Subject: Robotic lawn mower for private gardens

Hello,

We build garden machines for a large tool manufacturer, which sells them under its own name and reopens our price every year. For next season it wants a robotic lawn mower that stays inside a buried boundary wire, for lawns up to 1000 m². We expect 20,000 a year. Parts and assembly together should stay under €160, so spend money only where the owner or safety gains by it.

It should cut at least 160 mm wide and offer several cutting heights, from 25 mm or lower to 50 mm or higher, set by hand without tools. It must climb 20° slopes and mow for 80 minutes on a charge. The rating plate will say 25.9 V and 58 W on average. Our present dock stays: it gives 29.4 V at 2 A through two spring fingers, 86 mm apart and 112 mm above the ground, that press on the mower's front. It should be mowing again within two hours.

Children and pets will be near it. It should notice large things ahead before it touches them, and turn away after a gentle knock. The blades must stop within 2 seconds when it is lifted, or when anyone presses a red stop on top. IEC 60335-2-107 applies. It lives outdoors from April to October, goes home when it rains, and will be hosed clean.

One person must be able to carry it, so 12 kg at most. It has to fit our carton, 725 x 465 x 325 mm inside, with 25 mm of padding all round. A dealer should be able to change the battery with a screwdriver.

We are a plastics moulder with an assembly hall. We have no paint shop, and seasonal staff do the assembly with hand tools and small bench presses. The manufacturer's colours are dark grey with yellow.

Kind regards

---

**1. What lawn, slope and charge ask for**

- Area: a 180 mm cut at 0.44 m/s sweeps 0.079 m²/s, or 380 m² in 80 minutes. A 1000 m² lawn takes at least three charges.
- Energy: 58 W x 1.33 h = 77 Wh. Seven lithium cells in series match the dock's 29.4 V. At 3 Ah they would hold 77.7 Wh, with no reserve for ageing or for the voltage lost in the charging diode. Cells of 3.5 Ah have the same size and cost more, but give 25.9 V x 3.5 Ah = 90.7 Wh.
- Slope: at the 12 kg limit, 118 N x sin 20° = 40 N. On a 93 mm wheel radius that is 1.9 N m a wheel. Rolling drag of a tenth of the weight adds 0.5, so each wheel needs 2.4 N m.
- Knock: about 9 kg of chassis at 0.44 m/s carries 0.87 J.

**2. Turning on the spot at the wire**

Two driven rear wheels, 308 mm apart, steer by their speed difference. The nose rests on two free casters 318 mm ahead. A steered front axle needs its own actuator and cannot turn on the spot. Four driven wheels add two gear motors of 0.79 kg each, which uses up the mass limit, and they cost more.

Each wheel has a 20 W brushless motor: 20 W at 4500 rpm is 0.042 N m, and a 100:1 gearbox at 80% makes 3.4 N m at 45 rpm. The peak of 7 N m covers a moment when one wheel does all the work (4.8 N m). Wheel motors and battery lie at the rear, where their weight gives grip. Each tyre has 32 studs, 6.5 mm high.

The 12 mm shaft runs in a ball bearing close to the wheel. With the whole 106 N of the mower on one wheel, 34 mm outboard of the bearing, the shaft sees 106 x 34 / 170 mm³ = 21 MPa in bending.

The casters turn slowly, so plastic bushes in reamed seats replace ball bearings. The price aim decides this.

**3. Blades that give way**

A fixed bar would put the whole rotor's energy into a stone or a foot. Three small blades that swing on a disc fold back instead. At 3600 rpm each 2.6 g blade pulls with 0.0026 x 377² x 0.072 = 27 N. On its 5 x 6 mm brass insert that is 0.9 MPa, about 4 at the edge, where damp PA6-GF30 bears some 100; a blow on a stone is to be tested.

The motor drives the disc directly. A belt would add pulleys and bearings, and would have to follow the height setting. The disc drive is rated at 0.15 N m, which takes 2.7 A at 0.055 N m/A. Its driver carries 3.1 A.

A shield rises with the disc. Its side skirts reach 3 mm below the blades at every height; ahead and behind it stays open so that grass can enter. The outer skirt stands about 100 mm from the blade circle at the sides, and further off ahead.

**4. Forty millimetres of height in one twist**

Raising the whole chassis would mean four moving axles. Only the cutter moves: its motor stands in a cup that slides in a guide. A plain screw of 2 mm pitch would need 20 turns. A two-start helical track does 20 to 60 mm in 144°.

The track is steep, 20 mm of rise in 52 mm of arc, so friction may not hold it. The cutter's roughly 12 N turns the dial with 12 x 0.38 x 0.042 = 0.19 N m. A ball plunger of at least 20 N, in 45° notches at 25 mm radius, holds 0.5 N m. Five notches lie 10 mm of height apart.

**5. One shell that feels the knock**

A bumper bar across the nose misses the corners and tail. Here the whole outer shell floats on four springs and is the bumper. It moves 12 mm back, 5 mm ahead and swings 0.7° each way; a magnet in it tells sensors under the cover.

The springs together give an estimated 10 N/mm, so 12 mm stores 0.72 J. Rubber buffers take the last 2 mm and bring the total to an estimated 1 J, against 0.87 J. Two ultrasonic sensors under hoods look ahead, to find large things before the shell does.

**6. A dry room with few openings**

Tub and cover enclose the battery and all three boards. A moulded silicone seal 4.3 mm high sits in a 3.5 mm groove under 18 screws. Shell springs and guide pegs stand outside that seal. The stop and knock sensors read magnets through the closed cover. A rubber cap over each caster stem keeps water out there, and the lift sensor reads a magnet under it. A bellows closes the moving cup, and lip seals close the wheel shafts. Two pins on top sense rain.

**7. Stop and lift**

The red cap moves 5.5 mm on two springs, from about 8 to 13 N. It trips an electrical latch that only START resets; a relay then cuts all motors and brakes the disc through a resistor. When the nose is lifted, the casters drop up to 6 mm and the mower stops at 3 mm.

**8. Making it at 20,000 a year**

- Chassis, wheels, forks, shield and disc: moulded PA6-GF30, for stiffness. Bearing and caster seats are bored or reamed afterwards.
- Shell, rear panel, lid, hoods, nose pieces and stop cap: moulded ASA, which stands sunlight and is coloured through. With no paint shop, each colour is its own moulding.
- The tail is a separate panel because its handle opening and label recess pull lengthwise, while the shell pulls upward.
- Drum and cam ring of the height setting: acetal. Bellows, boots and buffers: EPDM.
- Pins and caster stems: stainless steel. Hinge bracket and blades: stamped.
- Wheel hubs: sintered stainless steel. Cutter hub: turned aluminium.
- Dock contacts: nickel-plated brass strips, 42 x 9 mm, centred 86 mm apart and 112.5 mm high.

**9. Bought parts and leads**

- Gear motors, cutter motor, battery pack, ultrasonic transducers, display, bearings, seals, bushes and connectors.
- The main board lies over the battery, a front board carries wire and lift sensing, and a display board hangs under the deck. All three come ready soldered.
- The cutter lead has slack for 40 mm of travel. The shell's leads end in two M8 plugs under the lid.

**10. Order of assembly, and service**

1. Press the bushes into the tub; fit handle, casters and wheel drives.
2. Fit bellows, height unit with cutter motor, guard and shield.
3. Fit the board holder, boards and leads.
4. Lay the seal, screw down the finished cover, add dial and lid.
5. Fit cutter hub, disc with blades, and wheels.
6. Fit the four springs with their ball studs and rubber boots, press the finished shell onto them, and secure it with three screws from below.
7. Insert the battery from below and close its hatch.

The battery comes out after four screws. A hatch on top would put another joint where rain stands, with the main board in the way.

**11. Check against the brief**

- Cut of 160 mm: met, 180 mm. Height of 25 to 50 mm: met, 20 to 60 mm in 10 mm steps, by hand on the dial.
- 1000 m²: three charges by swept area; real coverage to be tested.
- 20° slope: torque met, 3.4 against 2.4 N m; grip on wet grass to be tested.
- 80 minutes at 25.9 V and 58 W: to be tested. A new, full pack holds 90.7 Wh against 77 Wh; the other 15% is for ageing and for the voltage lost in the charging diode.
- Two hours to recharge: one run takes 3 Ah, and 3 Ah / 2 A = 90 minutes plus the taper at the end; to be tested. If the taper takes over 30 minutes, the pack needs more capacity, so that a run can spare the last of the charge. From empty, the 3.5 Ah take 105 minutes plus taper.
- Dock: place met; the fingers land on the strips, 108 to 117 mm high, between their screw heads. The strips lie 4.5 mm deep in a trough, which must be made wider or shallower if the present fingers don't reach them.
- Noticing things ahead: to be tested; nothing looks sideways or back.
- Gentle knock: to be tested. Going forward, springs and buffers take the chassis's energy on estimate, but they push back with 100 N after 10 mm. So the controller halves the speed when the ultrasonic sensors see something near: 0.22 J then bends the springs 6.6 mm, at 66 N. Both sums leave out the push of the wheels until their motors stop, which the test must include. The two rotors alone hold about 1 J at 4500 rpm, so the motors must brake within the shell's stroke; that braking has to be worked out before release. What the sensors overlook is still hit at full speed, and the test must show whether that calls for softer springs and more travel. In reverse the shell has only 5 mm, where the springs store 0.125 J, so the controller lets the mower back up at no more than 0.16 m/s, which brings 0.115 J. The rotors add 0.14 J, for which the buffers have an estimated 0.28 J in the last 2 mm; if the test doesn't bear this out, this speed must come down.
- Blade stop in 2 s: 1.5 s estimated, to be tested; missed for a lift by the rear handle. That leaves the casters loaded, and is read only from the gyro and wheel current, which is less direct. The handle must give a little before it lifts the wheels off the ground, and move a magnet past a sensor in the tub that drops the stop relay; its springs and travel have to be worked out. Hands under the shell's rear edge bypass it, so there gyro and wheel current must be shown to stop the blades in time.
- Red stop: its place on top is met, its stopping time is to be tested; the cap springs back, so only the electrical latch remembers it.
- Boundary wire, IEC 60335-2-107, a season outdoors, rain and hosing: to be tested.
- 12 kg: met, 10.8 kg.
- Carton: met, about 560 x 394 x 257 mm against 675 x 415 x 275 mm inside the padding.
- Battery change with a screwdriver: met, four screws and a plug.
- Dark grey and yellow without a paint shop: met.
- Assembly with hand tools and bench presses: met. Welded caster rollers would need an ultrasonic welder, so two screws hold the halves of each together. Blade inserts melted in would need a heated tip, so the disc is moulded round them, which slows its moulding. The boards are bought ready soldered.
- €160: not costed; parts and assembly times must be priced before release. Plain caster bushes, direct cutter drive and unpainted mouldings serve it.

The model below doesn't have the handle's lift sensor yet. That holds up its release; handle, tub and cover have to be settled before their moulds are ordered.

design.py (build123d, millimetres) builds the pieces and their assembly, and ends with product, the parts list, where each made piece names the folder of its shop programs. Its other words: bodies: what moves as one, the first standing still; joins: how the copies of a body hold; joints: a tree, each at 0 in the pose drawn; holds_by: the pair that keeps a setting, or hand, or load; lifted: off the floor for this move; stops: copies that meet at the end of a range; couples: gears, screws, belts and cables; followers: pushed along until they touch; rolls: how it runs on the floor; springs: their two ends; cables: drawn only; order: each copy with the way it comes from, and how far; show: about six seconds of the product at work; along: threaded on before the wire is fixed; bends: pressed aside as the other moves; yearly: how many are made in a year; spec: the ratings, loads, sizes and flows of such a product; turn: leaves its place by turning; drives: what moves each axis; tools: tool points with their payload; unit: two parts of one bought reducer or screw. Part 1 of 4:

FILE: design.py
import math
from collections import Counter
from functools import cache

from build123d import *


WALL = 3.5  # wall of the large mouldings
DRAFT = 1  # degrees, on walls
RIB_DRAFT = 0.55  # degrees, on ribs, bosses and bores

# ---------------------------------------------------------------- axes
AXLE_Z = 93  # also the wheel's radius over its studs
WHEEL_Y = 137  # inner face of each drive wheel
CASTER = (318, 106)  # swivel axis
CASTER_TRAIL, CASTER_DROP, ROLLER_R = 22, 6, 38
CUTTER = (185, 0)  # disc, cup, drum and dial share this axis
CUT_R, BLADE_Z, HEIGHT_TRAVEL = 90, 40, 20  # 20 to 60 mm of cut
DIAL_TURN = 72  # degrees each way from the middle level
LID_AXIS = (268, 198)  # (x, z)
STOP_TRAVEL = 5.5
FLOAT_BACK, FLOAT_AHEAD, SWING = 12, 5, 0.7  # the shell gives this many mm lengthwise, and swings this many degrees about its rear keeper

# ---------------------------------------------------------------- thread-forming screws: (thread, pilot hole, clearance hole, boss)
BIG, SMALL = (4.2, 3.5, 4.7, 8.6), (2.9, 2.4, 3.3, 6.4)

# ---------------------------------------------------------------- where shell and chassis meet
POSTS = [(-80, 84), (192, 140), (192, -140), (-80, -84)]
POST_Z, POST_SEAT_D = 134, 18  # seat of the post springs
POST_SPRING = dict(wire=2.8, outer=16, active_coils=5, free_length=30.5, fitted_length=30)  # the four bend at 10 N a mm; with the buffers they take 1 J, and the chassis brings 0.86 J at full speed
POST_SPIGOT = POST_SPRING["outer"] - 2 * POST_SPRING["wire"] + 0.1  # the end coils are wound 0.4 tighter, and are screwed onto these spigots
SOCKET_Z, SOCKET_D, SOCKET_HIGH = 172, 15, 12
REAR_KEEPER, FRONT_KEEPER = (-85, 0), (135, 145)
KEEPERS = [*((FRONT_KEEPER[0], side * FRONT_KEEPER[1]) for side in (1, -1)), REAR_KEEPER]
KEEPER_Z, KEEPER_D, KEEPER_PLAY = 199, 8.6, 0.6  # lower end and size of the shell's keeper pegs, and how far the shell can rise
KEEPER_RIBS, KEEPER_FREE = 16, 6  # how far a peg's ribs reach, and its length below them
KEEPER_WASHER = (30, 5.3, 1.5)  # outside, bore, thickness
BUFFER_D, BUFFER_SQUEEZE = 16.6, 2  # a rubber sleeve on each peg takes the last of the stroke
BUMP_MAGNET = (322, 0, 141)


# ---------------------------------------------------------------- shapes that mouldings are built from
def lean(height, draft=DRAFT):
    return abs(height) * math.tan(math.radians(draft))


def polar(radius, angle, centre=(0, 0)):
    return centre[0] + radius * math.cos(math.radians(angle)), centre[1] + radius * math.sin(math.radians(angle))


def both(half):
    """A list of (x, y, ...) and its mirror image in y, as one loop."""
    return [*half, *((p[0], -p[1], *p[2:]) for p in reversed(half) if p[1])]


def across(half):
    """A list of (y, z, ...) and its mirror image in y, as one loop."""
    return [*half, *((-p[0], *p[1:]) for p in reversed(half) if p[0])]


def rect(x0, x1, y0, y1, r=0):
    return [(x0, y0, r), (x1, y0, r), (x1, y1, r), (x0, y1, r)]


def outline(corners, z=0, inset=0):
    """A closed wire through corners (x, y, radius), drawn in by inset."""
    pts = [Vector(c[0], c[1], z) for c in corners]
    hand = math.copysign(1, sum(a.cross(b).Z for a, b in zip(pts, pts[1:] + pts[:1])))
    runs = []
    for k, (p, corner) in enumerate(zip(pts, corners)):
        a, b = (p - pts[k - 1]).normalized(), (pts[(k + 1) % len(pts)] - p).normalized()
        p += Vector(0, 0, hand).cross(a + b) * (inset / (1 + a.dot(b)))
        if len(corner) < 3 or not corner[2]:
            runs.append([p])
            continue
        r, half = max(corner[2] - inset * math.copysign(1, a.cross(b).Z * hand), 0.3), math.acos(a.dot(b)) / 2
        runs.append([p - a * (r * math.tan(half)), p + (b - a).normalized() * (r / math.cos(half) - r), p + b * (r * math.tan(half))])
    edges = []
    for run, following in zip(runs, runs[1:] + runs[:1]):
        edges += [Edge.make_three_point_arc(*run)] if len(run) == 3 else []
        edges.append(Edge.make_line(run[-1], following[0]))
    return Wire(edges)


def tiers(corners, levels, at=Plane.XY):
    """The outline lofted through levels (z, inset)."""
    return Solid.make_loft([at * outline(corners, z, inset) for z, inset in levels], ruled=True)


def pad(corners, z0, z1, inset=0, draft=DRAFT, at=Plane.XY):
    """The outline at z0, extruded to z1 and narrowing by the draft."""
    return tiers(corners, [(z0, inset), (z1, inset + lean(z1 - z0, draft))], at)


def turned(profile, centre=(0, 0), at=Plane.XY):
    """A profile of (radius, z, corner radius) revolved about an upright axis."""
    return at.location * Pos(*centre) * Solid.revolve(Plane.XZ * Face(outline(profile)), 360, Axis.Z)


def peg(centre, d, z0, z1, draft=RIB_DRAFT, at=Plane.XY):
    """A round boss or core pin, d across at z0 and narrowing to z1."""
    return turned([(0, z0), (d / 2, z0), (d / 2 - lean(z1 - z0, draft), z1), (0, z1)], centre, at)


def lead_in(d, mouth, toward, centre=(0, 0), size=0.5, at=Plane.XY):
    """The chamfer of a bore d across, which runs from the height mouth toward another."""
    end = mouth + math.copysign(size + 0.4, toward - mouth)
    return turned([(0, mouth), (d / 2 + size, mouth), (d / 2 - 0.4, end), (0, end)], centre, at)


def rib(a, b, thick, z0, z1, at=Plane.XY):
    """A rib from a to b, thick at its root z0."""
    a, b = Vector(*a), Vector(*b)
    side = Vector(0, 0, 1).cross(b - a).normalized() * (thick / 2)
    return pad([tuple(p)[:2] for p in (a - side, b - side, b + side, a + side)], z0, z1, draft=RIB_DRAFT, at=at)


SIDE = Plane((0, 0, 0), (1, 0, 0), (0, -1, 0))  # outlines in (x, z), extruded along -y
FRONT = Plane((0, 0, 0), (0, 1, 0), (1, 0, 0))  # outlines in (y, z), extruded along x


def other_side(shape):
    return shape.mirror(Plane.XZ)


def pair(*shapes):
    return [s for shape in shapes for s in (shape, other_side(shape))]


def spans(points):
    """A cubic spline drawn by its control points, as a row of Bezier arcs."""
    legs, handles = list(zip(points[1:-2], points[2:-1])), []
    for k, (a, b) in enumerate(legs):
        before, after = k > 0, k < len(legs) - 1
        step = (b - a) / (1 + before + after)
        handles.append((a + step * before, b - step * after))
    knots = [points[0], *((p[1] + q[0]) / 2 for p, q in zip(handles, handles[1:])), points[-1]]
    return [(start, *middle, end) for start, middle, end in zip(knots, handles, knots[1:])]


def strakes(sections):
    """The faces over a row of sections, each a list of (point, blend): flat between the corners, blended round them."""
    rails = []
    for section in sections:
        rail = [section[0][0]]
        for (before, reach_before), (corner, reach), (after, reach_after) in zip(section, section[1:], section[2:]):
            if reach:
                reach = min(reach, *(0.92 * (p - corner).length * reach / (reach + other) for p, other in ((before, reach_before), (after, reach_after))))
                a, b = (corner + (p - corner).normalized() * reach for p in (before, after))
                rail += [a, corner, b]
            else:
                rail.append(corner)
        rails.append(rail + [section[-1][0]])
    faces = []
    for arcs in zip(*map(spans, zip(*rails))):
        k = 0
        for _, reach in sections[0][1:]:
            faces.append(Face.make_bezier_surface(arcs[k:k + 2]))
            faces += [Face.make_bezier_surface(arcs[k + 1:k + 4])] if reach else []
            k += 3 if reach else 1
    return faces


def sewn(faces):
    """The solid inside these faces, with flat ends where they leave it open."""
    skin = Shell(faces)
    rims = [e for e, uses in Counter(e for f in skin.faces() for e in f.edges()).items() if uses == 1]
    solid = Solid(Shell([*faces, *(Face(w) for w in Wire.combine(rims, 1e-4))]))
    return solid if solid.volume > 0 else Solid(solid.wrapped.Reversed())


def ring_body(sections):
    """A body from sections that stand round its left half, from the tail to the nose."""
    ends = [[(Vector(p.X, q.Y / 3, p.Z), r) for (p, r), (q, _) in zip(end, near)] for end, near in ((sections[0], sections[1]), (sections[-1], sections[-2]))]
    return sewn(pair(*strakes([sections[0], ends[0], *sections[1:-1], ends[1], sections[-1]])))


def inside(sections, wall, ring=True):
    """The same sections one wall further in."""
    result = []
    for k, section in enumerate(sections):
        before, after = sections[max(k - 1, 0)], sections[min(k + 1, len(sections) - 1)]
        row = []
        for j, (p, reach) in enumerate(section):
            along = (after[j][0] - p).normalized() if k == 0 else (p - before[j][0]).normalized() if k == len(sections) - 1 else (after[j][0] - p).normalized() + (p - before[j][0]).normalized()
            if ring and k in (0, len(sections) - 1):
                along = Vector(0, -1 if k else 1, 0)
            legs = [section[i + 1][0] - section[i][0] for i in (max(j - 1, 0), min(j, len(section) - 2))]
            a, b = (along.cross(leg).normalized() for leg in legs)
            shift = (a + b) * (wall / (1 + a.dot(b)))
            if not ring:  # sections stay in their planes
                shift -= along * (shift.X / along.X)
            row.append((p + shift, reach))
        result.append(row)
    return result


# ---------------------------------------------------------------- shell
SKIRT_Z = 50  # lower edge of the shell
# One row for each station round the left half, from tail to nose:
# plan (x, y), sill (height, step in, rise), shoulder (x, y, z, blend), swell (x, y, z, and its blend where it is a crease), ridge (x, y, z, blend), valley (x, y, z), edge of the well (x, y, z), well wall (step in, depth)
SHELL_ROWS = [
    ((-152, 0), (204, 3, 3), (-145, 0, 213, 2), (-131, 0, 233), (-100, 0, 241, 1.5), (-80, 0, 243), (-55, 0, 245), (5, 17)),
    ((-151, 45), (203, 3, 3), (-143, 45, 212, 2), (-130, 45, 231), (-99, 42, 239, 1.5), (-79, 35, 242), (-55, 28, 245), (5, 17)),
    ((-147, 86), (199, 3, 3), (-139, 86, 207, 2), (-126, 84, 226), (-96, 78, 235, 1.5), (-77, 66, 239), (-55, 55, 243), (5, 17)),
    ((-143, 100), (184, 1, 6), (-137, 100, 203, 2), (-123, 98, 223), (-95, 97, 232, 1.5), (-76, 85, 236), (-54, 72, 242), (6, 17)),
    ((-135, 139), (174, 1, 6), (-129, 138, 195, 2), (-118, 134, 214), (-91, 128, 225, 1.5), (-72, 112, 231), (-53, 86, 241), (8, 18)),
    ((-120, 175), (168, 1, 5), (-116, 171, 183, 2), (-108, 161, 206), (-90, 152, 217, 1.5), (-71, 135, 225), (-47, 93, 240), (10, 18)),
    ((-96, 188), (168, 1, 6), (-95, 183, 193, 2), (-94, 173, 210), (-87, 158, 219, 2), (-65, 140, 225), (-40, 96, 240), (12, 18)),
    ((-68, 191), (170, 1, 6), (-68, 185, 208, 2), (-70, 176, 223), (-66, 157, 236, 3), (-50, 140, 227), (-29, 99, 240), (13, 18)),
    ((-35, 194), (171, 4, 7), (-35, 186, 220, 2), (-36, 175, 232), (-36, 156, 242, 3), (-26, 140, 229), (-15, 102, 239), (14, 18)),
    ((0, 197), (169, 7, 11), (0, 186, 225, 2), (0, 175, 234), (-2, 157, 242, 3), (0, 142, 229), (5, 107, 238), (14, 18)),
    ((28, 197), (157, 8, 14), (26, 185, 222, 2), (26, 175, 230), (26, 159, 237, 3), (26, 145, 228), (27, 113, 237), (14, 18)),
    ((48, 197), (130, 8, 18), (48, 185, 216, 2), (48, 176, 223), (48, 161, 231, 3), (48, 148, 227), (48, 118, 236), (14, 18)),
    ((58, 197), (125, 8, 18), (61, 185, 211, 2), (62, 177, 217), (62, 163, 225, 4), (62, 150, 225), (62, 121, 235), (13, 18)),
    ((85, 197), (121, 9, 18), (85, 184, 204, 2), (87, 176, 210), (88, 164, 217, 6), (88, 150, 223), (88, 126, 233), (12, 18)),
    ((125, 196), (115, 9, 18), (125, 182, 203, 2), (125, 174, 209), (125, 162, 216, 6), (125, 148, 223), (125, 131, 231), (11, 18)),
    ((160, 194), (109, 9, 18), (165, 180, 205, 2), (164, 170, 213), (162, 158, 220, 6), (160, 144, 227), (152, 130, 231), (10, 18)),
    ((190, 193), (105, 9, 18), (197, 178, 207, 2), (197, 168, 217), (197, 150, 227, 8), (188, 130, 233), (168, 113, 233), (6, 16)),
    ((208, 192), (102, 9, 18), (208, 177, 205, 5), (208, 165, 216), (212, 143, 228, 8), (209, 119, 233), (182, 103, 230), (3, 13)),
    ((225, 191), (100, 9, 18), (219, 178, 184, 14), (218, 168, 204), (219, 140, 219, 12), (223, 113, 222), (205, 98, 224), (2, 11)),
    ((260, 189), (95, 9, 18), (260, 177, 168, 18), (258, 168, 193), (255, 135, 204, 14), (252, 104, 205), (232, 92, 217), (2, 10)),
    ((300, 186), (88, 8, 17), (303, 175, 154, 18), (300, 166, 183), (296, 130, 193, 14), (284, 97, 189), (256, 84, 209), (2, 10)),
    ((345, 181), (80, 7, 15), (342, 171, 130, 18), (337, 161, 164), (329, 131, 180, 14), (300, 92, 182), (270, 77, 205), (2, 10)),
    ((373, 166), (77, 6, 13), (365, 158, 114, 16), (358, 149, 147), (344, 124, 167, 14), (310, 85, 176), (278, 70, 200), (2, 10)),
    ((386, 137), (96, 4, 6), (379, 134, 116, 12), (370, 126, 138), (351, 105, 154, 12), (317, 77, 172), (284, 63, 197), (2, 10)),
    ((395, 100), (88, 5, 4), (386, 98, 121, 10), (377, 94, 135), (353, 84, 151, 10), (321, 66, 173), (290, 54, 196), (2, 10)),
    ((398, 84), (85, 6, 3), (389, 83, 130, 4), (379, 80, 138, 4), (361, 75, 158, 10), (323, 61, 181), (293, 47, 195), (2, 10)),
    ((399.5, 73), (84, 6, 3), (391, 72, 132, 3), (380, 69, 140, 2), (364, 65, 161, 12), (325, 53, 185), (295, 41, 195), (2, 10)),
    ((402, 40), (84, 6, 3), (393, 40, 132, 3), (382, 38, 140, 2), (366, 35, 162, 12), (327, 30, 185), (299, 24, 195), (2, 10)),
    ((403, 0), (84, 6, 3), (394, 0, 132, 3), (383, 0, 140, 2), (367, 0, 162, 12), (328, 0, 186), (301, 0, 195), (2, 10)),
]
SKIRT_DRAFT = 1.3  # degrees
SEAM = [(0, 201, 900), (88, 197, 9), (99, 176, 3), (135, 173, 100), (170, 167, 60), (200, 157, 0)]  # (y, z, radius) where the rear panel meets the shell
SEAM_X = -70  # the seam runs out into the wheel arch here
ARCH = [(69, 20), (66, SKIRT_Z), (54, 96, 60), (41, 128, 60), (2, 151, 70), (SEAM_X, 162), (SEAM_X - 12, 162), (SEAM_X - 12, 20)]  # (x, z)
SIDE_PANEL = (74, 284, 65)  # sunk panel in each side: from x, to x, lower edge
SIDE_PLANE = Plane((0, 199.6, 0), (1, -0.038, 0), (-0.038, -1, -0.022))  # touches the left skirt
NOSE_FACE = rect(3, 81, 92, 127, 9)  # (y, z) of the left nose piece
NOSE_X, NOSE_CROWN = 406, 520  # front of the nose pieces, and their radius in plan
BROW_WALL, BROW_BACK = 2.6, 3  # the frame over the nose pieces, and how far it stands behind their front
NOSE_SEAT_X = 397  # ends of the bosses that carry the nose pieces
NOSE_SCREWS = [(28, 112), (58, 112)]  # (y, z)
CONTACT_TAB = (43, 107)  # (y, z) where a contact's tab goes in
CHIN = [[(-72, 40), (-70, 77, 3), (70, 77, 3), (72, 40)], [(79, 40), (77, 77, 3), (126, 79, 6), (147, 40)]]  # sunk fields under the nose, (y, z)
CHIN_FRAME = [(168, 40), (143, 93, 8)]  # the raised frame round them
CHIN_DEPTH, CHIN_PROUD = 1.3, 1.8
SHELF_POCKET = rect(384, 392, -8, 8, 1.5)  # in the shelf over the nose pieces
SEAM_LIP = [(0, 223, 580), (96, 210, 20), (120, 155, 0)]  # (y, z) at the root of the bevelled lip over the rear panel
LIP_PROUD = 2.2
HOOD_SEAT, HOOD_SEAT_Z = rect(239, 274, 106, 139, 5), 193
HOOD_SCREWS, HOOD_LEAD = [(246, 114), (246, 130)], (251, 122)
PANEL_SCREWS = [(-121, 62, 192), (-99, 156, 152)]  # front end of each boss on the rear panel


def inward(points, k):
    """The level direction into a half ring of points, at its point k."""
    if k in (0, len(points) - 1):
        return Vector(-1 if k else 1, 0, 0)
    a, p, b = (Vector(*q[:2]) for q in points[k - 1:k + 2])
    return ((b - p).normalized() + (p - a).normalized()).cross(Vector(0, 0, 1)).normalized()


def level(p, z):
    return Vector(p.X, p.Y, z)


@cache
def shell_sections():
    sections = []
    for k, (plan, (sill, step, rise), shoulder, swell, ridge, valley, edge, (well_step, well_depth)) in enumerate(SHELL_ROWS):
        way, into_well = inward([r[0] for r in SHELL_ROWS], k), inward([r[6] for r in SHELL_ROWS], k)
        wall_at = lambda z: Vector(*plan, z) + way * math.copysign(lean(z - SKIRT_Z, SKIRT_DRAFT), z - SKIRT_Z)
        lip = Vector(*edge) + into_well * well_step - Vector(0, 0, well_depth)
        sections.append([(wall_at(40), 0), (wall_at(sill), 1.5), (wall_at(sill + rise) + way * step, 4), (Vector(*shoulder[:3]), shoulder[3]), (Vector(*swell[:3]), (*swell, 18)[3]),
                         (Vector(*ridge[:3]), ridge[3]), (Vector(*valley), 12), (Vector(*edge), 3), (lip, 0), (level(lip, 150) + into_well * 3, 0)])
    return sections


@cache
def shell_skin():
    return ring_body(shell_sections())


def shell_room():
    sections = []
    for k, section in enumerate(inside([s[:-1] for s in shell_sections()], WALL)):
        into_well = inward([r[6] for r in SHELL_ROWS], k)
        foot, (lip, _) = section[0][0], section[-1]
        lip = level(lip, shell_sections()[k][-2][0].Z + 1)
        sill, sill_top, *roof, edge = section[1:-1]
        sections.append([(level(foot, 30), 0), (sill[0], 0), (sill_top[0], 0), *roof, (edge[0], 0), (lip, 0), (lip + into_well * 8, 0), (level(lip, 165) + into_well * 10, 0)])
    return ring_body(sections)


def side_panel(grow):
    """The sunk panel in the left side, grown for the inside of the wall."""
    x0, x1, z0 = SIDE_PANEL
    floor = [(x0 + 3, z0 + 7, 3), (x1 - 12, z0 + 12, 3), (x1 - 9, 150, 0), (x0 - 20, 150, 0)]
    mouth = [(x0 - 5, z0 - 6, 3), (x1 + 14, z0 - 1, 3), (x1 + 17, 150, 0), (x0 - 32, 150, 0)]
    return Solid.make_loft([SIDE_PLANE * outline(mouth, grow - 5, -grow / 3), SIDE_PLANE * outline(floor, grow + 2.6, -grow / 3)], ruled=True)


def below_seam(gap):
    """All that lies under the seam between shell and rear panel; it falls toward the wheel arches."""
    return tiers(across([*((y, z + gap, r) for y, z, r in SEAM), (SEAM[-1][0], 20, 0)]), [(-170, -0.6), (SEAM_X + 2, 0.9)], FRONT)


def panel_tab(x, y, z):
    """It hangs from the shell between two gussets, and takes one screw of the rear panel."""
    low, top = z - 7, 238
    half = 0.7 + lean(top - low, RIB_DRAFT)
    gussets = [Solid.make_loft([outline(rect(x + 1, x + 8, c - 0.7, c + 0.7), low), outline(rect(x + 1, x + 24, c - half, c + half), top)], ruled=True) for c in (y - 6.4, y + 6.4)]
    return pad(rect(x, x + 2.4, y - 8, y + 8), low, top, draft=-RIB_DRAFT) + gussets - peg((y, z), BIG[2], x - 3, x + 4, 0, FRONT)


def keeper_peg(x, y, top):
    """It carries a buffer; its ribs land on the keeper tower when the shell is pushed down."""
    ribs = [rib((x - dx, y - dy), (x + dx, y + dy), 2.7, top, KEEPER_Z + KEEPER_FREE) for dx, dy in ((KEEPER_RIBS, 0), (0, KEEPER_RIBS))]
    return peg((x, y), KEEPER_D, KEEPER_Z, top, -RIB_DRAFT) + ribs - peg((x, y), BIG[1], KEEPER_Z - 1, top + 1)


def shell_bosses():
    """What hangs from the shell's underside: rings for the post sockets, keeper pegs, a holder for the bump magnet, tabs."""
    floor, top = SOCKET_Z + SOCKET_HIGH, 243
    rings = [peg(p, SOCKET_D + 3.6, SOCKET_Z, top, -RIB_DRAFT) - [peg(p, SOCKET_D, SOCKET_Z, floor), peg(p, SOCKET_D - 1.4, floor - 1, top + 1)] for p in POSTS]
    pegs = [keeper_peg(*p, top) for p in KEEPERS]
    x, y, z = BUMP_MAGNET
    holder = peg((x, y), 14, z, 195, -RIB_DRAFT) - [peg((x, y), 10.1, z - 1, z + 3, 0), peg((x, y), 8.6, z, 196)]
    return [*rings, *pegs, holder, *pair(*(panel_tab(*p) for p in PANEL_SCREWS))]


def hood_seat():
    """Its floor falls forward by the draft of the sonar holder's foot."""
    return pad(HOOD_SEAT, HOOD_SEAT_Z, 240, draft=-2).rotate(Axis((HOOD_SCREWS[0][0], 0, HOOD_SEAT_Z), (0, 1, 0)), RIB_DRAFT)


def hood_seat_holes():
    return [*(peg(p, BIG[2], HOOD_SEAT_Z + 1, HOOD_SEAT_Z - WALL - 1, 0) for p in HOOD_SCREWS), peg(HOOD_LEAD, 9, HOOD_SEAT_Z + 1, HOOD_SEAT_Z - WALL - 1)]


def nose_holes():
    return [*(peg(p, SMALL[1], NOSE_SEAT_X + 1, 385, at=FRONT) for p in NOSE_SCREWS), peg(CONTACT_TAB, 11, NOSE_SEAT_X + 1, 385, at=FRONT)]


def nose_crown(back):
    return peg((NOSE_X - NOSE_CROWN, 0), 2 * (NOSE_CROWN - back), 80, 140, 0)


def brow():
    """A frame round the top and sides of the nose pieces; its legs run into the sill."""
    side, top, r = NOSE_FACE[2]
    arch = lambda foot: across([(side, foot, 0), (side, top, r)])
    frame = pad(arch(83), 384, 410, -BROW_WALL - 1, at=FRONT) - pad(arch(79), 383, 411, -0.4, -DRAFT, FRONT)
    return frame & nose_crown(BROW_BACK)


@cache
def shell_outer():
    """The shell as its cavity and the nose slide form it."""
    frame = tiers(across(CHIN_FRAME), [(362, -4), (410, 7)], FRONT) & Pos(CHIN_PROUD, 0, -0.4) * shell_skin()
    lip = pad(across(SEAM_LIP), -134, -154, draft=35, at=FRONT) & Pos(-LIP_PROUD, 0, 0.6) * shell_skin()
    fields = [pad(corners, 415, 350, -1, 1.5, FRONT) for corners in CHIN]
    chin = Compound([*fields, other_side(fields[1])]) - Pos(-CHIN_DEPTH, 0, -0.5) * shell_skin()
    pocket = pad(SHELF_POCKET, 150, 128, draft=3) - Pos(-0.5, 0, -0.9) * shell_skin()
    with BuildPart() as outer:
        add(shell_skin(), clean=False)
        add([frame, lip], clean=False)
        add(brow(), clean=False)
        add(pair(*(peg(p, SMALL[3] + 0.4, 390.5, NOSE_SEAT_X, at=FRONT) for p in NOSE_SCREWS)), clean=False)
        add([*chin.solids(), pocket, *pair(side_panel(0), hood_seat(), *hood_seat_holes(), *nose_holes())], clean=False, mode=Mode.SUBTRACT)
    return outer.part


@cache
def shell_core():
    """All that the core takes out of it: the room inside, the wheel arches and the place of the rear panel."""
    open_below = pad(rect(-190, 440, -235, 235), 10, SKIRT_Z, draft=0) + [pad(ARCH, -220, 220, draft=0, at=SIDE), below_seam(0.3)]
    with BuildPart() as core:
        add(shell_room(), clean=False)
        add(pair(side_panel(WALL), pad(HOOD_SEAT, HOOD_SEAT_Z - WALL, 240, -WALL + 0.1, -2)), clean=False, mode=Mode.SUBTRACT)
        add(open_below, clean=False)
        add(shell_bosses(), clean=False, mode=Mode.SUBTRACT)
    return core.part


def make_shell():
    with BuildPart() as shell:
        add(shell_outer(), clean=False)
        add(shell_core(), clean=False, mode=Mode.SUBTRACT)
    return shell.part


# ---------------------------------------------------------------- rear panel
PANEL_Z = 78  # lower edge
PANEL_LEVELS = (60, 128, 168, 215)
# (x, y) at each level, for stations round the left half; the last three only close the body
PANEL_ROWS = [
    [(-118, 0), (-140, 0), (-148, 0), (-149, 0)],
    [(-118, 45), (-139, 45), (-147, 45), (-148, 45)],
    [(-116, 86), (-135, 86), (-143, 86), (-144, 86)],
    [(-114, 100), (-132, 100), (-140, 100), (-140, 100)],
    [(-104, 130), (-123, 136), (-133, 138), (-132, 138)],
    [(-95, 156), (-108, 166), (-118, 172), (-117, 172)],
    [(-80, 170), (-90, 177), (-95, 186), (-94, 185)],
    [(-60, 175), (-64, 182), (-68, 188), (-68, 188)],
    [(-30, 180), (-30, 186), (-30, 191), (-30, 191)],
    [(-10, 150), (-10, 150), (-10, 150), (-10, 150)],
    [(-5, 0), (-5, 0), (-5, 0), (-5, 0)],
]
WHEEL_GUARD = [(-116, 182, 20), (-40, 185, 0)]  # rounded corner behind each wheel
GUARD_LEVELS = [(62, 0), (100, 0.5), (128, 2), (148, 7), (164, 14)]  # (z, inset): it blends into the panel
PANEL_ARCH = [(-94, 50), (-90, 120, 80), (-78, 151, 20), (SEAM_X - 1, 157), (SEAM_X, 240), (20, 240), (20, 50)]  # (x, z)
LABEL_X, LABEL_CROWN = -136, 900  # floor of the recess for the warning label, and its radius in plan
LABEL_RECESS = [(82, 96, 3), (62, 178, 9)]  # (y, z)
GRIP_MOUTH, GRIP_THROAT = [(132, 60, 0), (76, 131, 14)], [(63, 60, 0), (61, 104, 13)]  # (y, z) of the opening over the handle, behind the panel and where it opens
GRIP_X = -119.5  # the opening's edge passes behind the cover as the shell is lowered
POCKET_RIM = [(101, 172, 2), (142, 159, 4), (147, 121, 4), (112, 91, 2)]  # (y, z)
POCKET_FLOOR = [(104, 168, 2), (130, 158, 3), (133, 127, 3), (114, 103, 2)]


def panel_sections():
    return [[(Vector(*p, z), 18 * (0 < j < 3)) for j, (p, z) in enumerate(zip(row, PANEL_LEVELS))] for row in PANEL_ROWS]


def panel_body(wall):
    """The panel's full shape, or with a wall the room inside it."""
    sections = panel_sections()
    if wall:
        sections = [[(level(p, z), r) for (p, r), z in zip(s, (55, s[1][0].Z, s[2][0].Z, 220))] for s in inside(sections, wall)]
    pocket = Solid.make_loft([pocket_wire(POCKET_RIM, -141, 0.27, -wall * 1.2), pocket_wire(POCKET_FLOOR, -134 + wall, 0.52, -wall * 0.7)], ruled=True)
    with BuildPart() as body:
        add(ring_body(sections))
        add(Solid.make_loft([outline(both(WHEEL_GUARD), z - wall * (not inset), wall + inset) for z, inset in GUARD_LEVELS]))
        add(tiers(across(LABEL_RECESS), [(-152, -10 - wall * 1.2), (-126 + wall, 7 - wall * 0.55)], FRONT) - peg((LABEL_X + LABEL_CROWN, 0), 2 * (LABEL_CROWN - wall), 80, 210, 0), mode=Mode.SUBTRACT)
        add(Solid.make_loft([FRONT * outline(across(GRIP_MOUTH), -143, -wall * 1.35), FRONT * outline(across(GRIP_THROAT), GRIP_X + 2 + wall, -wall * 0.45)], ruled=True), mode=Mode.SUBTRACT)
        add(pair(pocket), mode=Mode.SUBTRACT)
    return body.part


def pocket_wire(corners, x, sweep, inset):
    """The outline of a side pocket on a plane that follows the panel's lean and sweeps forward with y."""
    plane = Plane((x, 104, 168), (sweep, 1, 0), (1, -sweep, 0.2))
    spots = [plane.to_local_coords(Vector(x + sweep * (y - 104) - 0.2 * (z - 168), y, z)) for y, z, _ in corners]
    return plane * outline([(p.X, p.Y, c[2]) for p, c in zip(spots, corners)], 0, inset)


@cache
def rear_panel_outer():
    return panel_body(0)


@cache
def rear_panel_core():
    with BuildPart() as trim:  # all round the panel's edge
        add(pad(rect(-240, 240, 20, 260), -170, 30, draft=0, at=FRONT))
        add(below_seam(-0.3) & tiers(rect(-230, 230, PANEL_Z, 250), [(-175, -1), (-60, 0.5)], FRONT), mode=Mode.SUBTRACT)
    with BuildPart() as core:
        add(panel_body(WALL))
        add(trim.part)
        add(pad(PANEL_ARCH, -230, 230, draft=0, at=SIDE))
        add(pad(across([(68, 50), (68, 114)]), GRIP_X, -60, draft=0, at=FRONT))
        add(pair(*(peg((y, z), BIG[3], x - 0.1, -150, -RIB_DRAFT, FRONT) - peg((y, z), BIG[1], x + 1, -151, at=FRONT) for x, y, z in PANEL_SCREWS)), mode=Mode.SUBTRACT)
    return core.part


def make_rear_panel():
    with BuildPart() as panel:
        add(rear_panel_outer())
        add(rear_panel_core(), mode=Mode.SUBTRACT)
    return panel.part


# ---------------------------------------------------------------- lid, window and stop cap
LID_WALL = 2.6
# x, then (y, z) from the rim to the middle: rim, top of the side, bead, foot of the bead, foot of the dome, edge of the dome; last the height in the middle
LID_ROWS = [
    (-22, (75, 222), (71, 228), (66, 231), (60, 232), (48, 233), (36, 234), 235),
    (-4, (80, 222), (76, 236), (70, 242), (63, 242), (50, 244), (38, 246), 247),
    (4, (82, 222), (79, 243), (72, 250), (64, 245), (52, 247), (39, 248), 249),
    (14, (86, 222), (82, 243), (76, 248), (68, 245), (54, 247), (40, 249), 250),
    (65, (101, 222), (97, 242), (91, 247), (82, 244), (62, 248), (42, 250), 252),
    (118, (113, 222), (109, 238), (103, 243), (93, 241), (64, 247), (42, 250), 252),
    (137, (116, 222), (111, 236), (104, 241), (93, 240), (62, 246), (42, 249), 251),
    (147, (108, 222), (103, 237), (96, 242), (86, 241), (58, 246), (38, 250), 251),
    (155, (96, 222), (91, 238), (84, 243), (76, 242), (57, 244), (43, 252), 254),
    (159, (92, 222), (88, 229), (76, 241), (70, 241), (59, 243), (46, 253), 255),
    (170, (91, 222), (88, 228), (75, 240), (69, 240), (60, 242), (49, 252), 255),
    (200, (89, 218), (86, 224), (73, 236), (68, 237), (60, 239), (50, 250), 253),
    (232, (84, 208), (81, 217), (70, 229), (65, 231), (59, 234), (47, 241), 246),
    (256, (77, 196), (74, 209), (64, 218), (59, 221), (53, 223), (42, 227), 231),
    (278, (69, 190), (66, 201), (58, 206), (53, 208), (47, 209), (37, 211), 213),
    (300, (60, 184), (57, 192), (50, 194), (45, 195), (39, 196), (30, 197), 197),
]
LID_PLAN = [(12, 53, 8), (-15, 54, 2), (-16, 68, 3), (-6, 74, 2), (-5, 84, 0), (12, 100, 0), (120, 135, 0), (250, 90, 0), (280, 58, 25), (293, 20, 60)]
LID_RIM = [(-40, 224), (165, 224, 150), (225, 215, 150), (262, 203, 100), (310, 192), (310, 160), (-40, 160)]  # (x, z)
WINDOW = [(31, 50, 9), (93, 49, 9)]
WINDOW_THICK = 1.4
DECK_Z = 224  # top of the chassis cover, on which lid and stop bezel rest
LID_LUG_Y, HINGE_D, HINGE_HOLE = 25, 4, 3.96
HINGE_PIN_LONG, HINGE_HEAD = 59, (7, 1.5)
LID_MAGNET = (24, 64, DECK_Z + 3.6)
STOP_PLAN = rect(-38, 6, -47, 47, 9)
STOP_X, STOP_PIN_Y, STOP_GUIDE_Z = -16, 26, 241  # the cap's two pins run in guides this high
STOP_Z, STOP_FLANGE_Z, STOP_SEAT_Z = DECK_Z + STOP_TRAVEL, 234, 247  # lower edge, flange and spring seats of the cap
STOP_MAGNET_Z = STOP_Z + 0.3  # its south pole looks down
BEZEL_SCREW, BEZEL_LUG = (-4, 61), 2.5  # under the lid's rear corners
STOP_SPRING = dict(wire=0.8, outer=11.4, active_coils=6, free_length=31, fitted_length=STOP_SEAT_Z - DECK_Z)


@cache
def lid_skin(wall=0):
    sections = []
    for x, rim, *top, middle in LID_ROWS:
        points = [(0, 170), (rim[0] + 2, 170), rim, *top, (14, middle), (0, middle)]
        sections.append([(Vector(x, *p), r) for p, r in zip(points, (0, 0, 0, 2, 2.5, 4, 4, 5, 12, 0))])
    if wall:
        sections = inside(sections, wall, ring=False)
    return sewn(pair(*strakes(sections)))


def lid_body(wall):
    return lid_skin(wall) & pad(both(LID_PLAN), 180 - wall, 262, wall - 1.4, 1.5)


def window_bed(drop):
    """The lid's top round the window, lowered."""
    return Pos(0, 0, -drop) * lid_skin()


@cache
def lid_outer():
    with BuildPart() as outer:
        add(lid_body(0))
        add(pad(both(WINDOW), 260, 238, -0.3) - window_bed(WINDOW_THICK + 0.1), clean=False, mode=Mode.SUBTRACT)
    return outer.part


@cache
def lid_core():
    (x, z), (*magnet, magnet_z) = LID_AXIS, LID_MAGNET
    lug = pad(rect(x - 6, x + 6, LID_LUG_Y + 0.2, LID_LUG_Y + 3.8), z - 5, 222, draft=-RIB_DRAFT)
    holder = peg(magnet, 9.5, magnet_z, 250, -RIB_DRAFT) - [peg(magnet, 6.1, magnet_z - 1, magnet_z + 3, 0), peg(magnet, 5, magnet_z, 251)]
    notch = pad(rect(BEZEL_SCREW[0] - 6, BEZEL_SCREW[0] + 6, 50, 58), DECK_Z - 1, DECK_Z + BEZEL_LUG + 0.6)  # over the bezel's lug
    with BuildPart() as core:
        add(lid_body(LID_WALL), clean=False)
        add([pad(LID_RIM, -150, 150, draft=0, at=SIDE), pad(both(WINDOW), 235, 256, 4), *pair(notch)], clean=False)
        add([*pair(lug), holder], clean=False, mode=Mode.SUBTRACT)
    return core.part


def lid_pin_holes():
    return pair(peg(LID_AXIS, HINGE_HOLE, -LID_LUG_Y - 5.5, -LID_LUG_Y + 1, 0, SIDE))


def make_lid():
    with BuildPart() as lid:
        add(lid_outer(), clean=False)
        add(lid_core(), clean=False, mode=Mode.SUBTRACT)
        add(lid_pin_holes(), clean=False, mode=Mode.SUBTRACT)
    return lid.part


def hinge_pin_profile():
    r, (head, thick) = HINGE_D / 2, HINGE_HEAD
    return [(0, -HINGE_PIN_LONG), (r - 0.5, -HINGE_PIN_LONG), (r, 0.8 - HINGE_PIN_LONG), (r, 0), (head / 2, 0), (head / 2, thick - 0.3), (head / 2 - 0.3, thick), (0, thick)]


def make_hinge_pin():
    """Its head bears on z = 0; a knurl under it grips the lid's lug."""
    with BuildPart() as pin:
        add(turned(hinge_pin_profile()))
    return pin.part


def make_window():
    with BuildPart() as window:
        add(pad(both(WINDOW), 240, 258, 0.2, 0) & lid_skin())
        add(window_bed(WINDOW_THICK), mode=Mode.SUBTRACT)
    return window.part


def stop_body(wall):
    crown = Solid.make_sphere(330 - wall, Plane((6, 0, 257 - 330), (0, 0, -1), (1, 0, 0)))
    ends = pad(across([(52, 220), (50, 243), (33, 260)]), -45, 12, wall, 0, FRONT)  # both ends are bevelled
    return tiers(STOP_PLAN, [(STOP_Z - wall, wall + 0.1 * (not wall)), (STOP_FLANGE_Z, wall + 0.05 * bool(wall)), (243 - wall / 5, wall + 0.3), (249 - wall / 3, wall + 2), (254 - wall / 2, wall + 5), (259 - wall / 2, wall + 8.4)]) & crown & ends


def make_stop_cap():
    pins, middle = both([(STOP_X, STOP_PIN_Y)]), (STOP_X, 0)
    seats = [peg(p, 12, STOP_SEAT_Z, 256, -RIB_DRAFT) - peg(p, 8.8, STOP_SEAT_Z - 1, 257) for p in pins]
    holder = peg(middle, 11.4, STOP_Z, 257, -RIB_DRAFT) - [peg(middle, 8.1, STOP_Z - 1, STOP_MAGNET_Z + 3, 0), peg(middle, 7, STOP_Z, 258)]
    with BuildPart() as cap:
        add(stop_body(0))
        add(pad(STOP_PLAN, STOP_FLANGE_Z, STOP_FLANGE_Z + 2, -1.3))  # caught under the bezel
        add(stop_body(2.2) - [*seats, holder, *(peg(p, 4, STOP_Z, 256, -0.5) for p in pins)], mode=Mode.SUBTRACT)
    return cap.part


def make_stop_bezel():
    lip, (x, y) = STOP_FLANGE_Z + 2, BEZEL_SCREW
    with BuildPart() as bezel:
        add(tiers(STOP_PLAN, [(DECK_Z, -4.2), (lip + 1.2, -3.9), (lip + 2, -3.1)]))
        add(pad(rect(x - 5, x + 5, -y - 5, y + 5, 4), DECK_Z, DECK_Z + BEZEL_LUG))
        add([pad(STOP_PLAN, DECK_Z, lip, -1.8), pad(STOP_PLAN, lip, lip + 2, -0.3, -DRAFT), *pair(peg(BEZEL_SCREW, SMALL[2], DECK_Z + BEZEL_LUG, DECK_Z))], mode=Mode.SUBTRACT)
    return bezel.part


# ---------------------------------------------------------------- sensor hoods and nose pieces
HOOD_WALL = 2.2
SONAR_X, SONAR_Y, SONAR_Z = 272, 122, 207  # middle of the transducer's face
SONAR_D, SONAR_LONG = 16, 14
HOLDER_FOOT = 2
# x, then (y, z) across the left hood from outside to inside: rim, crease, foot and top of the tunnel twice, crease, rim
HOOD_ROWS = [
    (206, (152, 208), (147, 221), (138, 222), (132, 223), (122, 224), (117, 223), (113, 222), (109, 212)),
    (222, (161, 202), (153, 225), (138, 227), (131, 228), (119, 228), (113, 227), (107, 226), (103, 210)),
    (243, (166, 192), (154, 223), (139, 224), (130, 226), (116, 226), (108, 224), (101, 221), (96, 203)),
    (265, (165, 184), (153, 214), (141, 215), (132, 224), (113, 224), (104, 215), (99, 212), (94, 195)),
    (284, (160, 178), (151, 201), (143, 204), (136, 224), (108, 224), (102, 204), (98, 201), (94, 185)),
    (302, (153, 170), (149, 184), (144, 188), (138, 224), (106, 224), (101, 188), (97, 185), (94, 174)),
]
HOOD_PLAN = [(209, 175, 0), (210, 148, 40), (254, 85, 0), (320, 85, 0), (320, 175, 0)]
HOOD_MOUTH = [(295, 164), (289, 207, 50), (272, 236), (330, 236), (330, 164)]  # (x, z): the slanted front


def hood_body(wall):
    sections = []
    for x, *top in HOOD_ROWS:
        points = [(SONAR_Y, 150), (top[0][0] + 1, 150), *top, (top[-1][0] - 1, 150), (SONAR_Y, 150)]
        sections.append([(Vector(x, *p), r) for p, r in zip(points, (0, 0, 0, 1, 5, 14, 14, 5, 1, 0, 0, 0))])
    if wall:
        sections = inside(sections, wall, ring=False)
    return sewn(strakes(sections)) & pad(HOOD_PLAN, 240, 140, wall, -2)


@cache
def hood_outer():
    return hood_body(0)


@cache
def hood_core():
    foot = HOOD_SEAT_Z + HOLDER_FOOT
    with BuildPart() as core:
        add(pad(rect(190, 325, 75, 185), 130, 240, draft=0) & Pos(0, 0, 0.1) * shell_skin(), clean=False)
        add([hood_body(HOOD_WALL), pad(HOOD_MOUTH, -180, -80, draft=0, at=SIDE)], clean=False)
        add([peg(p, BIG[3] - 0.4, foot, 232, -RIB_DRAFT) - peg(p, BIG[1], foot - 1, 233) for p in HOOD_SCREWS], clean=False, mode=Mode.SUBTRACT)
    return core.part


@cache
def make_left_hood():
    with BuildPart() as hood:
        add(hood_outer(), clean=False)
        add(hood_core(), clean=False, mode=Mode.SUBTRACT)
    return hood.part


def make_right_hood():
    with BuildPart() as hood:
        add(make_left_hood())
        mirror(about=Plane.XZ, mode=Mode.REPLACE)
    return hood.part


def make_sonar_holder():
    """Built along z, which looks forward in the mower; y is up. Its slotted foot is clamped under the hood's bosses."""
    floor, screw, r = HOOD_SEAT_Z - SONAR_Z, HOOD_SCREWS[0][0] - SONAR_X, SONAR_D / 2
    rear, back = screw - 5, -SONAR_LONG - 2
    slots = [(y - SONAR_Y, 2.3, screw + 2.5) for _, y in HOOD_SCREWS] + [(0, 3.5, HOOD_LEAD[0] - SONAR_X + 4)]
    with BuildPart() as holder:
        add(turned([(r - 2, back), (r + 2.3, back), (r + 2.5, -2), (13.2, -2), (13.1, 1.5), (r + 2.8, 1.5), (r + 0.6, 0), (r + 0.18, 0), (r + 0.04, -SONAR_LONG), (r - 2, -SONAR_LONG)]))
        add(pad(rect(-13.2, 13.2, floor, floor + HOLDER_FOOT), -2, rear, -lean(screw + 2, RIB_DRAFT), RIB_DRAFT))
        add(pad(rect(-2, 2, floor + 1, -r - 1), -2, back))
        add([pad(rect(x - half, x + half, floor - 1, floor + HOLDER_FOOT + 1), end, rear - 1, draft=-DRAFT) for x, half, end in slots], mode=Mode.SUBTRACT)
    return holder.part


def make_sonar():
    with BuildPart() as sonar:
        add(turned([(0, -SONAR_LONG), (SONAR_D / 2, -SONAR_LONG), (SONAR_D / 2, 0, 0.6), (5.6, 0), (5.6, -0.5), (5, -0.5), (5, 0), (0, 0)]))
    return sonar.part


NOSE_WALL = 2.2
TROUGH = rect(15, 71, 105.5, 118.5, 5)
CONTACT_THICK, CONTACT_SIZE, CONTACT_TAB_SIZE = 0.5, (42, 9), (4.8, 20)  # the tab takes a 4.8 mm flat receptacle


def nose_body(wall):
    floor = NOSE_SEAT_X + NOSE_WALL
    with BuildPart() as body:
        add(pad(NOSE_FACE, 380, 410, wall - 0.4, 2, FRONT) & nose_crown(wall))
        fillet(body.faces().sort_by(Axis.X)[-1].edges(), 3.2 - wall)
        add(pad(TROUGH, floor - wall, 410, -wall * 0.7, -22, FRONT), mode=Mode.SUBTRACT)
    return body.part


@cache
def nose_outer():
    y, z = CONTACT_TAB
    flutes = [pad(rect(c - 1.2, c + 1.2, 95.5, 101, 1), NOSE_X - c * c / 2 / NOSE_CROWN - 0.8, 410, draft=-10, at=FRONT) for c in range(19, 68, 8)]
    with BuildPart() as outer:
        add(nose_body(0))
        add([*flutes, *(peg(p, SMALL[2], 396, 402, 0, FRONT) for p in NOSE_SCREWS), pad(rect(y - 3, y + 3, z - 1.1, z + 0.6), 402, 396, at=FRONT)], mode=Mode.SUBTRACT)
    return outer.part


@cache
def nose_core():
    with BuildPart() as core:
        add(pad(rect(-12, 100, 89, 145), 370, 412, draft=0, at=FRONT) & Pos(0.1, 0, 0) * shell_skin(), clean=False)
        add(nose_body(NOSE_WALL), clean=False)
    return core.part


@cache
def make_left_nose():
    with BuildPart() as nose:
        add(nose_outer(), clean=False)
        add(nose_core(), clean=False, mode=Mode.SUBTRACT)
    return nose.part


def make_right_nose():
    with BuildPart() as nose:
        add(make_left_nose())
        mirror(about=Plane.XZ, mode=Mode.REPLACE)
    return nose.part


def make_contact():
    """A charging strip on z = 0, with its tab bent down from the lower edge."""
    (long, wide), (tab_wide, tab_long), t = CONTACT_SIZE, CONTACT_TAB_SIZE, CONTACT_THICK
    tab = CONTACT_TAB[1] - NOSE_SCREWS[0][1]
    with BuildPart() as contact:
        with BuildSketch():
            with Locations((0, 0.5)):
                RectangleRounded(long, wide, 2)
            with Locations(*((y - CONTACT_TAB[0], 0) for y, _ in NOSE_SCREWS)):
                Circle(SMALL[2] / 2, mode=Mode.SUBTRACT)
        extrude(amount=t)
        with BuildSketch(Plane.YZ):
            add(Face(outline([(-3, 0), (-3, t), (tab - t, t, 2 * t), (tab - t, -tab_long), (tab, -tab_long), (tab, 0, t)])))
        extrude(amount=tab_wide / 2, both=True)
    return contact.part


# ---------------------------------------------------------------- chassis: tub, seal, cover and handle
RIM_Z, TUB_Z, FLOOR_Z = 128, 55, 96  # rim, and the undersides of the deep rear and the shallow front
TUB_WALL = 4
TUB_REAR, TUB_SIDE = -52, 100
TUB_PLAN = both([(TUB_REAR, TUB_SIDE, 9), (170, TUB_SIDE, 40), (232, 126, 40), (338, 126, 22)])
TUB_STEP = [(70, 45), (80, FLOOR_Z, 10), (360, FLOOR_Z), (360, 45)]  # (x, z): room for cutter and casters
SEAL_GROOVE, SEAL_SIZE = (4, 3.5), (3, 4.3)  # wide, high
RIM_SCREWS = both([(-61.5, 42), (-56, 104), (52, 109.5), (108, 109.5), (162, 109.5), (245, 135.5), (298, 135.5), (338, 126.5), (347.5, 45)])
RIM_PINS, RIM_PIN = [(347.5, 0), (80, -109.5)], (5, 17)  # they lead the cover onto its place before the drum's neck enters; across, high
MOUNT_PLATE = 13  # the motor mounts' plates stand this far off the tub
MOUNT_SCREWS = [(x, y) for x in (-34, 34) for y in (-18, 18)]
BELLOWS_HOLE_R = 51
GUIDE_SCREWS = [polar(63, a, CUTTER) for a in range(45, 360, 90)]
GRIP_ROOM, GRIP_TOP = rect(-70, -29, -62, 62, 8), 112  # room for the fingers ahead of the handle
HOLDER_Z, HOLDER_REAR, HOLDER_FRONT = 133, both([(-32.5, 33)]), both([(84, 33)])  # all four are reached with the main board in place
HOLDER_SCREWS = HOLDER_REAR + HOLDER_FRONT
BATTERY_X, BATTERY_SIZE, BATTERY_CORNER, PAD_THICK, PAD_SQUEEZED = 22, (76, 38, 70), 9, 3, 2
HATCH_Z, HATCH_WAY = TUB_Z + TUB_WALL, rect(-19.5, 63.5, -22.5, 46, 11)  # the battery goes in from below; beside it is room for its plug and two fingers
HATCH_PLAN, HATCH_LAND, HATCH_DEEP = rect(-27.5, 71.5, -40.5, 64, 5), 2, 7  # the seal's groove lies this far from the opening, whose frame is this deep
HATCH_FRAME = HATCH_LAND + SEAL_GROOVE[0] + 3  # the frame reaches past the groove, and joins the screw bosses
HATCH_SCREWS = [(x, y) for x in (-10, 54) for y in (-34.5, 58)]
GUARD_X, GUARD_FINS, GUARD_SCREWS = (92, 254), (102, 114, 126), both([(124, 61), (244, 61)])
GUARD_FIN_Z = (SKIRT_Z, 42, SKIRT_Z)  # lower edges
FRONT_BOARD_Z, FRONT_BOARD_SCREWS = 127, both([(310, 34), (310, 88)])
CASTER_TOWER, BUSH_D = (93, 117), 10
LOOM_CLIPS, LOOM_Z = both([(112, 84), (196, 88), (268, 88)]), 112
HANDLE_SCREWS = across([(81, -23), (81, -43)])  # (y, down from the rim)
HANDLE_X = TUB_REAR - 10  # ends of its blind bosses
AXLE = Plane((0, TUB_SIDE, AXLE_Z), (1, 0, 0), (0, 1, 0))  # on the left motor seat, z outward

def tub_body(wall):
    low = TUB_Z + wall
    body = tiers(TUB_PLAN, [(RIM_Z, wall), (low + 5 - wall / 2, wall + lean(RIM_Z - low - 5)), (low, wall / 2 + 6)])
    recess = pad(rect(-33, 80, HATCH_PLAN[0][1] - 0.5, HATCH_PLAN[2][1] + 0.5), HATCH_Z + wall, TUB_Z - 5, -wall, -DRAFT)
    return body - [pad(TUB_STEP, -150, 150, -wall, 0, SIDE), pad(GRIP_ROOM, TUB_Z - 5, GRIP_TOP + wall, -wall), recess]


def seal_ring(outside, inner, z0, z1, draft, plan=TUB_PLAN):
    return pad(plan, z0, z1, -outside, draft) - pad(plan, z0, z1, -inner, -draft)


def battery_plan():
    return centred(BATTERY_SIZE, BATTERY_X, 0, BATTERY_CORNER)


def hatch_way():
    return pad(HATCH_WAY, HATCH_Z + HATCH_DEEP, HATCH_Z - 1, draft=-DRAFT)


def make_tub(spare=0):
    """spare: what the moulding leaves in the seats of the caster bushes, to be reamed."""
    floor, deep, (pin, high) = FLOOR_Z + TUB_WALL, HATCH_Z + TUB_WALL, RIM_PIN
    handle = [(y, RIM_Z + z) for y, z in HANDLE_SCREWS]
    with BuildPart() as tub:
        add(tub_body(0))
        add(pad(TUB_PLAN, RIM_Z, RIM_Z - 7, -6.5))  # rim
        add([*(peg(p, BIG[3], RIM_Z, RIM_Z - 15) for p in RIM_SCREWS), *(peg(p, BIG[3], RIM_Z, RIM_Z - 5) for p in RIM_PINS)])
        add([turned([(0, RIM_Z), (pin / 2, RIM_Z), (pin / 2 - 0.13, RIM_Z + high - 4), (0.8, RIM_Z + high), (0, RIM_Z + high)], p) for p in RIM_PINS])
        add(pair(peg((0, 0), 52, -3, 0, at=AXLE), *(peg(p, BIG[3] + 0.4, -2, MOUNT_PLATE, at=AXLE) for p in MOUNT_SCREWS)))  # motor seats
        add([peg(p, BIG[3] + 0.4, FLOOR_Z, FLOOR_Z - 9) for p in GUIDE_SCREWS])
        add([peg(p, 17, FLOOR_Z, CASTER_TOWER[0]) for p in both([CASTER])])
        add([peg(p, 10, TUB_REAR + 2, HANDLE_X, at=FRONT) for p in handle])
        add(tub_body(TUB_WALL), mode=Mode.SUBTRACT)
        add(seal_ring(SEAL_GROOVE[0], 0, RIM_Z, RIM_Z - SEAL_GROOVE[1], DRAFT), mode=Mode.SUBTRACT)
        # caster towers and their gussets
        add([peg(p, 17.4, floor, CASTER_TOWER[1]) for p in both([CASTER])])
        add(pair(*(rib(polar(7, a, CASTER), polar(r, a, CASTER), 2.6, floor, floor + 13) for a, r in ((0, 17.5), (90, 17.5), (180, 30), (270, 30)))))
        # frame and bosses of the battery hatch; bosses for the board holder, the guard and the front board
        add([pad(HATCH_WAY, deep, HATCH_Z + HATCH_DEEP, -HATCH_FRAME), *(peg(p, BIG[3], deep, HATCH_Z + 12) for p in HATCH_SCREWS)])
        add([*(peg(p, BIG[3] + 0.6, FLOOR_Z, HOLDER_Z) for p in HOLDER_FRONT), *(peg(p, BIG[3], GRIP_TOP + TUB_WALL, HOLDER_Z) for p in HOLDER_REAR)])
        add([peg(p, BIG[3], floor, floor + 9) for p in GUARD_SCREWS])
        add([peg(p, SMALL[3] + 0.6, floor, FRONT_BOARD_Z) for p in FRONT_BOARD_SCREWS])
        # floor ribs and the forks that hold the looms
        add(pair(rib((88, 74), (300, 74), 2.6, floor, floor + 8), rib((260, 0), (260, 123.5), 2.6, floor, floor + 7), rib((100, 0), (100, 97), 2.6, floor, floor + 7), rib((290, 0), (290, 123.5), 2.6, floor, floor + 7)))
        add([rib((x, y - 6.5), (x, y + 6.5), 2.6, floor, LOOM_Z + 7) - pad(rect(x - 2, x + 2, y - 3.6, y + 3.6), LOOM_Z - 4, LOOM_Z + 8, draft=-DRAFT) for x, y in LOOM_CLIPS])
        holes = [peg(CUTTER, 2 * BELLOWS_HOLE_R, FLOOR_Z - 1, floor, -DRAFT), *(peg(p, BIG[1], RIM_Z, RIM_Z - 15) for p in RIM_SCREWS)]
        holes += [peg(p, BIG[1], floor, FLOOR_Z - 7) for p in GUIDE_SCREWS] + [peg(p, BUSH_D - spare, end, sum(CASTER_TOWER) / 2, RIB_DRAFT * bool(spare)) for p in both([CASTER]) for end in CASTER_TOWER]
        holes += [lead_in(BUSH_D, end, inside_z, p) for p in both([CASTER]) for end, inside_z in (CASTER_TOWER, CASTER_TOWER[::-1])]
        holes += [hatch_way(), seal_ring(HATCH_LAND + SEAL_GROOVE[0], HATCH_LAND, HATCH_Z, HATCH_Z + SEAL_GROOVE[1], DRAFT, HATCH_WAY), *(peg(p, BIG[1], HATCH_Z, HATCH_Z + 10) for p in HATCH_SCREWS)]
        holes += [peg(p, BIG[1], HOLDER_Z, floor - 1) for p in HOLDER_FRONT] + [peg(p, BIG[1], HOLDER_Z, HOLDER_Z - 14) for p in HOLDER_REAR]
        holes += [peg(p, BIG[1], FLOOR_Z, floor + 6.5) for p in GUARD_SCREWS]
        holes += [peg(p, SMALL[1], FRONT_BOARD_Z, floor + 3) for p in FRONT_BOARD_SCREWS]
        holes += pair(peg((0, 0), 47, 1, -7, at=AXLE), *(peg(p, BIG[1], MOUNT_PLATE, -1, at=AXLE) for p in MOUNT_SCREWS))
        add(holes + [peg(p, BIG[1], HANDLE_X, TUB_REAR + 1, at=FRONT) for p in handle], mode=Mode.SUBTRACT)
    return tub.part


def guard_fin(y, low):
    under = FLOOR_Z - WALL
    side = [(90, 95), (104, low - 2, 6), (215, low - 2, 6), (252, 84), (252, 95)]  # (x, z)
    return tiers(rect(GUARD_X[0] + 4, GUARD_X[1] - 4, y - 1.6, y + 1.6), [(under, 0), (low + 2, 0.45), (low, 0.9)]) & pad(side, -140, 140, draft=0, at=SIDE)


def make_guard():
    """A plate under the tub, whose fins close the room between skirt and shield."""
    under = FLOOR_Z - WALL
    with BuildPart() as guard:
        add(pad(rect(*GUARD_X, -GUARD_FINS[-1] - 3, GUARD_FINS[-1] + 3, 4), FLOOR_Z, under))
        add(pair(*map(guard_fin, GUARD_FINS, GUARD_FIN_Z), *(rib((x, GUARD_FINS[0]), (x, GUARD_FINS[-1]), 2.6, under, under - 16) for x in (120, 160, 200))))
        add([peg(CUTTER, 108, FLOOR_Z, under, -DRAFT), *(peg(p, 9.4, FLOOR_Z, under, -DRAFT) for p in GUIDE_SCREWS), *(peg(p, BIG[2], FLOOR_Z, under, -RIB_DRAFT) for p in GUARD_SCREWS)], mode=Mode.SUBTRACT)
    return guard.part


def make_rim_seal():
    (groove, deep), (wide, high) = SEAL_GROOVE, SEAL_SIZE
    with BuildPart() as seal:
        add(seal_ring((groove + wide) / 2, (groove - wide) / 2, RIM_Z - deep, RIM_Z - deep + high, 6))
    return seal.part


def make_hatch_seal():
    (groove, deep), (wide, high) = SEAL_GROOVE, SEAL_SIZE
    with BuildPart() as seal:
        add(seal_ring(HATCH_LAND + (groove + wide) / 2, HATCH_LAND + (groove - wide) / 2, HATCH_Z + deep, HATCH_Z + deep - high, 6, HATCH_WAY))
    return seal.part


def make_battery_hatch():
    """Its rim enters the tub's opening, and stands round the battery's foot."""
    top = HATCH_Z + HATCH_DEEP
    beside = pad(rect(HATCH_WAY[0][0] + 3, HATCH_WAY[2][0] - 3, 14, HATCH_WAY[2][1] - 3, 1), HATCH_Z, top, draft=-DRAFT) & pad(HATCH_WAY, HATCH_Z, top, 2.9, -DRAFT) - pad(battery_plan(), HATCH_Z, top, -3)
    with BuildPart() as hatch:
        add(tiers(HATCH_PLAN, [(HATCH_Z, 0), (TUB_Z + 1, 0.1), (TUB_Z, 1)]))
        add(tiers(HATCH_WAY, [(HATCH_Z, 0.2), (top - 1, 0.3), (top, 0.8)]))
        add([pad(battery_plan(), HATCH_Z, top, -0.3, -3), beside, *(peg(p, BIG[2], HATCH_Z, TUB_Z) for p in HATCH_SCREWS)], mode=Mode.SUBTRACT)
    return hatch.part


HANDLE_OUTLINE = [(87, -12, 5), (87, -74, 26), (-87, -74, 26), (-87, -12, 5), (-75, -12, 5), (-75, -62, 14), (75, -62, 14), (75, -12, 5)]  # (y, down from the rim)
HANDLE_DEEP = 14


def make_handle():
    """Its open front lies on x = 0; the screws come from behind."""
    back = -HANDLE_DEEP
    ribs = [rib((y, -72), (y, -63), 2.2, back + 3, 0, FRONT) for y in range(-48, 49, 24)]
    with BuildPart() as handle:
        add(tiers(HANDLE_OUTLINE, [(0, 0), (back + 3, 0.3), (back + 0.8, 1.4), (back, 3.2)], FRONT))
        add([peg(p, 14, 0, back, at=FRONT) for p in HANDLE_SCREWS])
        add(pad(HANDLE_OUTLINE, 0, back + 3.2, 3.2, at=FRONT) - [*ribs, *(peg(p, 14.2, 0, back, -RIB_DRAFT, FRONT) for p in HANDLE_SCREWS)], mode=Mode.SUBTRACT)
        add([peg(p, 8.9, back, -WALL, at=FRONT) + peg(p, BIG[2], -WALL, 0, at=FRONT) for p in HANDLE_SCREWS], mode=Mode.SUBTRACT)
    return handle.part


FLANGE_Z = RIM_Z + WALL
TRAY_Z, BONNET_Z = 205, 169
TRAY_TOP = [(-70, 100), (-70, TRAY_Z), (168, TRAY_Z, 20), (215, BONNET_Z, 20), (300, BONNET_Z, 20), (345, 141), (345, 100)]  # (x, z)
PLINTH = both([(-43.4, 53, 5), (-28, 77, 8), (12, 85, 0), (52, 95, 40), (150, 95, 8), (168, 45, 0)])
TURRET_R = 58
EARS = [[(-58, 0), (-58, 106), (-98, 102, 17), (-98, 27, 4), (-118.5, 21, 14), (-118.5, 0)], [(92, 110), (99, 174, 26), (214, 159, 17), (226, 120), (170, 104)]]
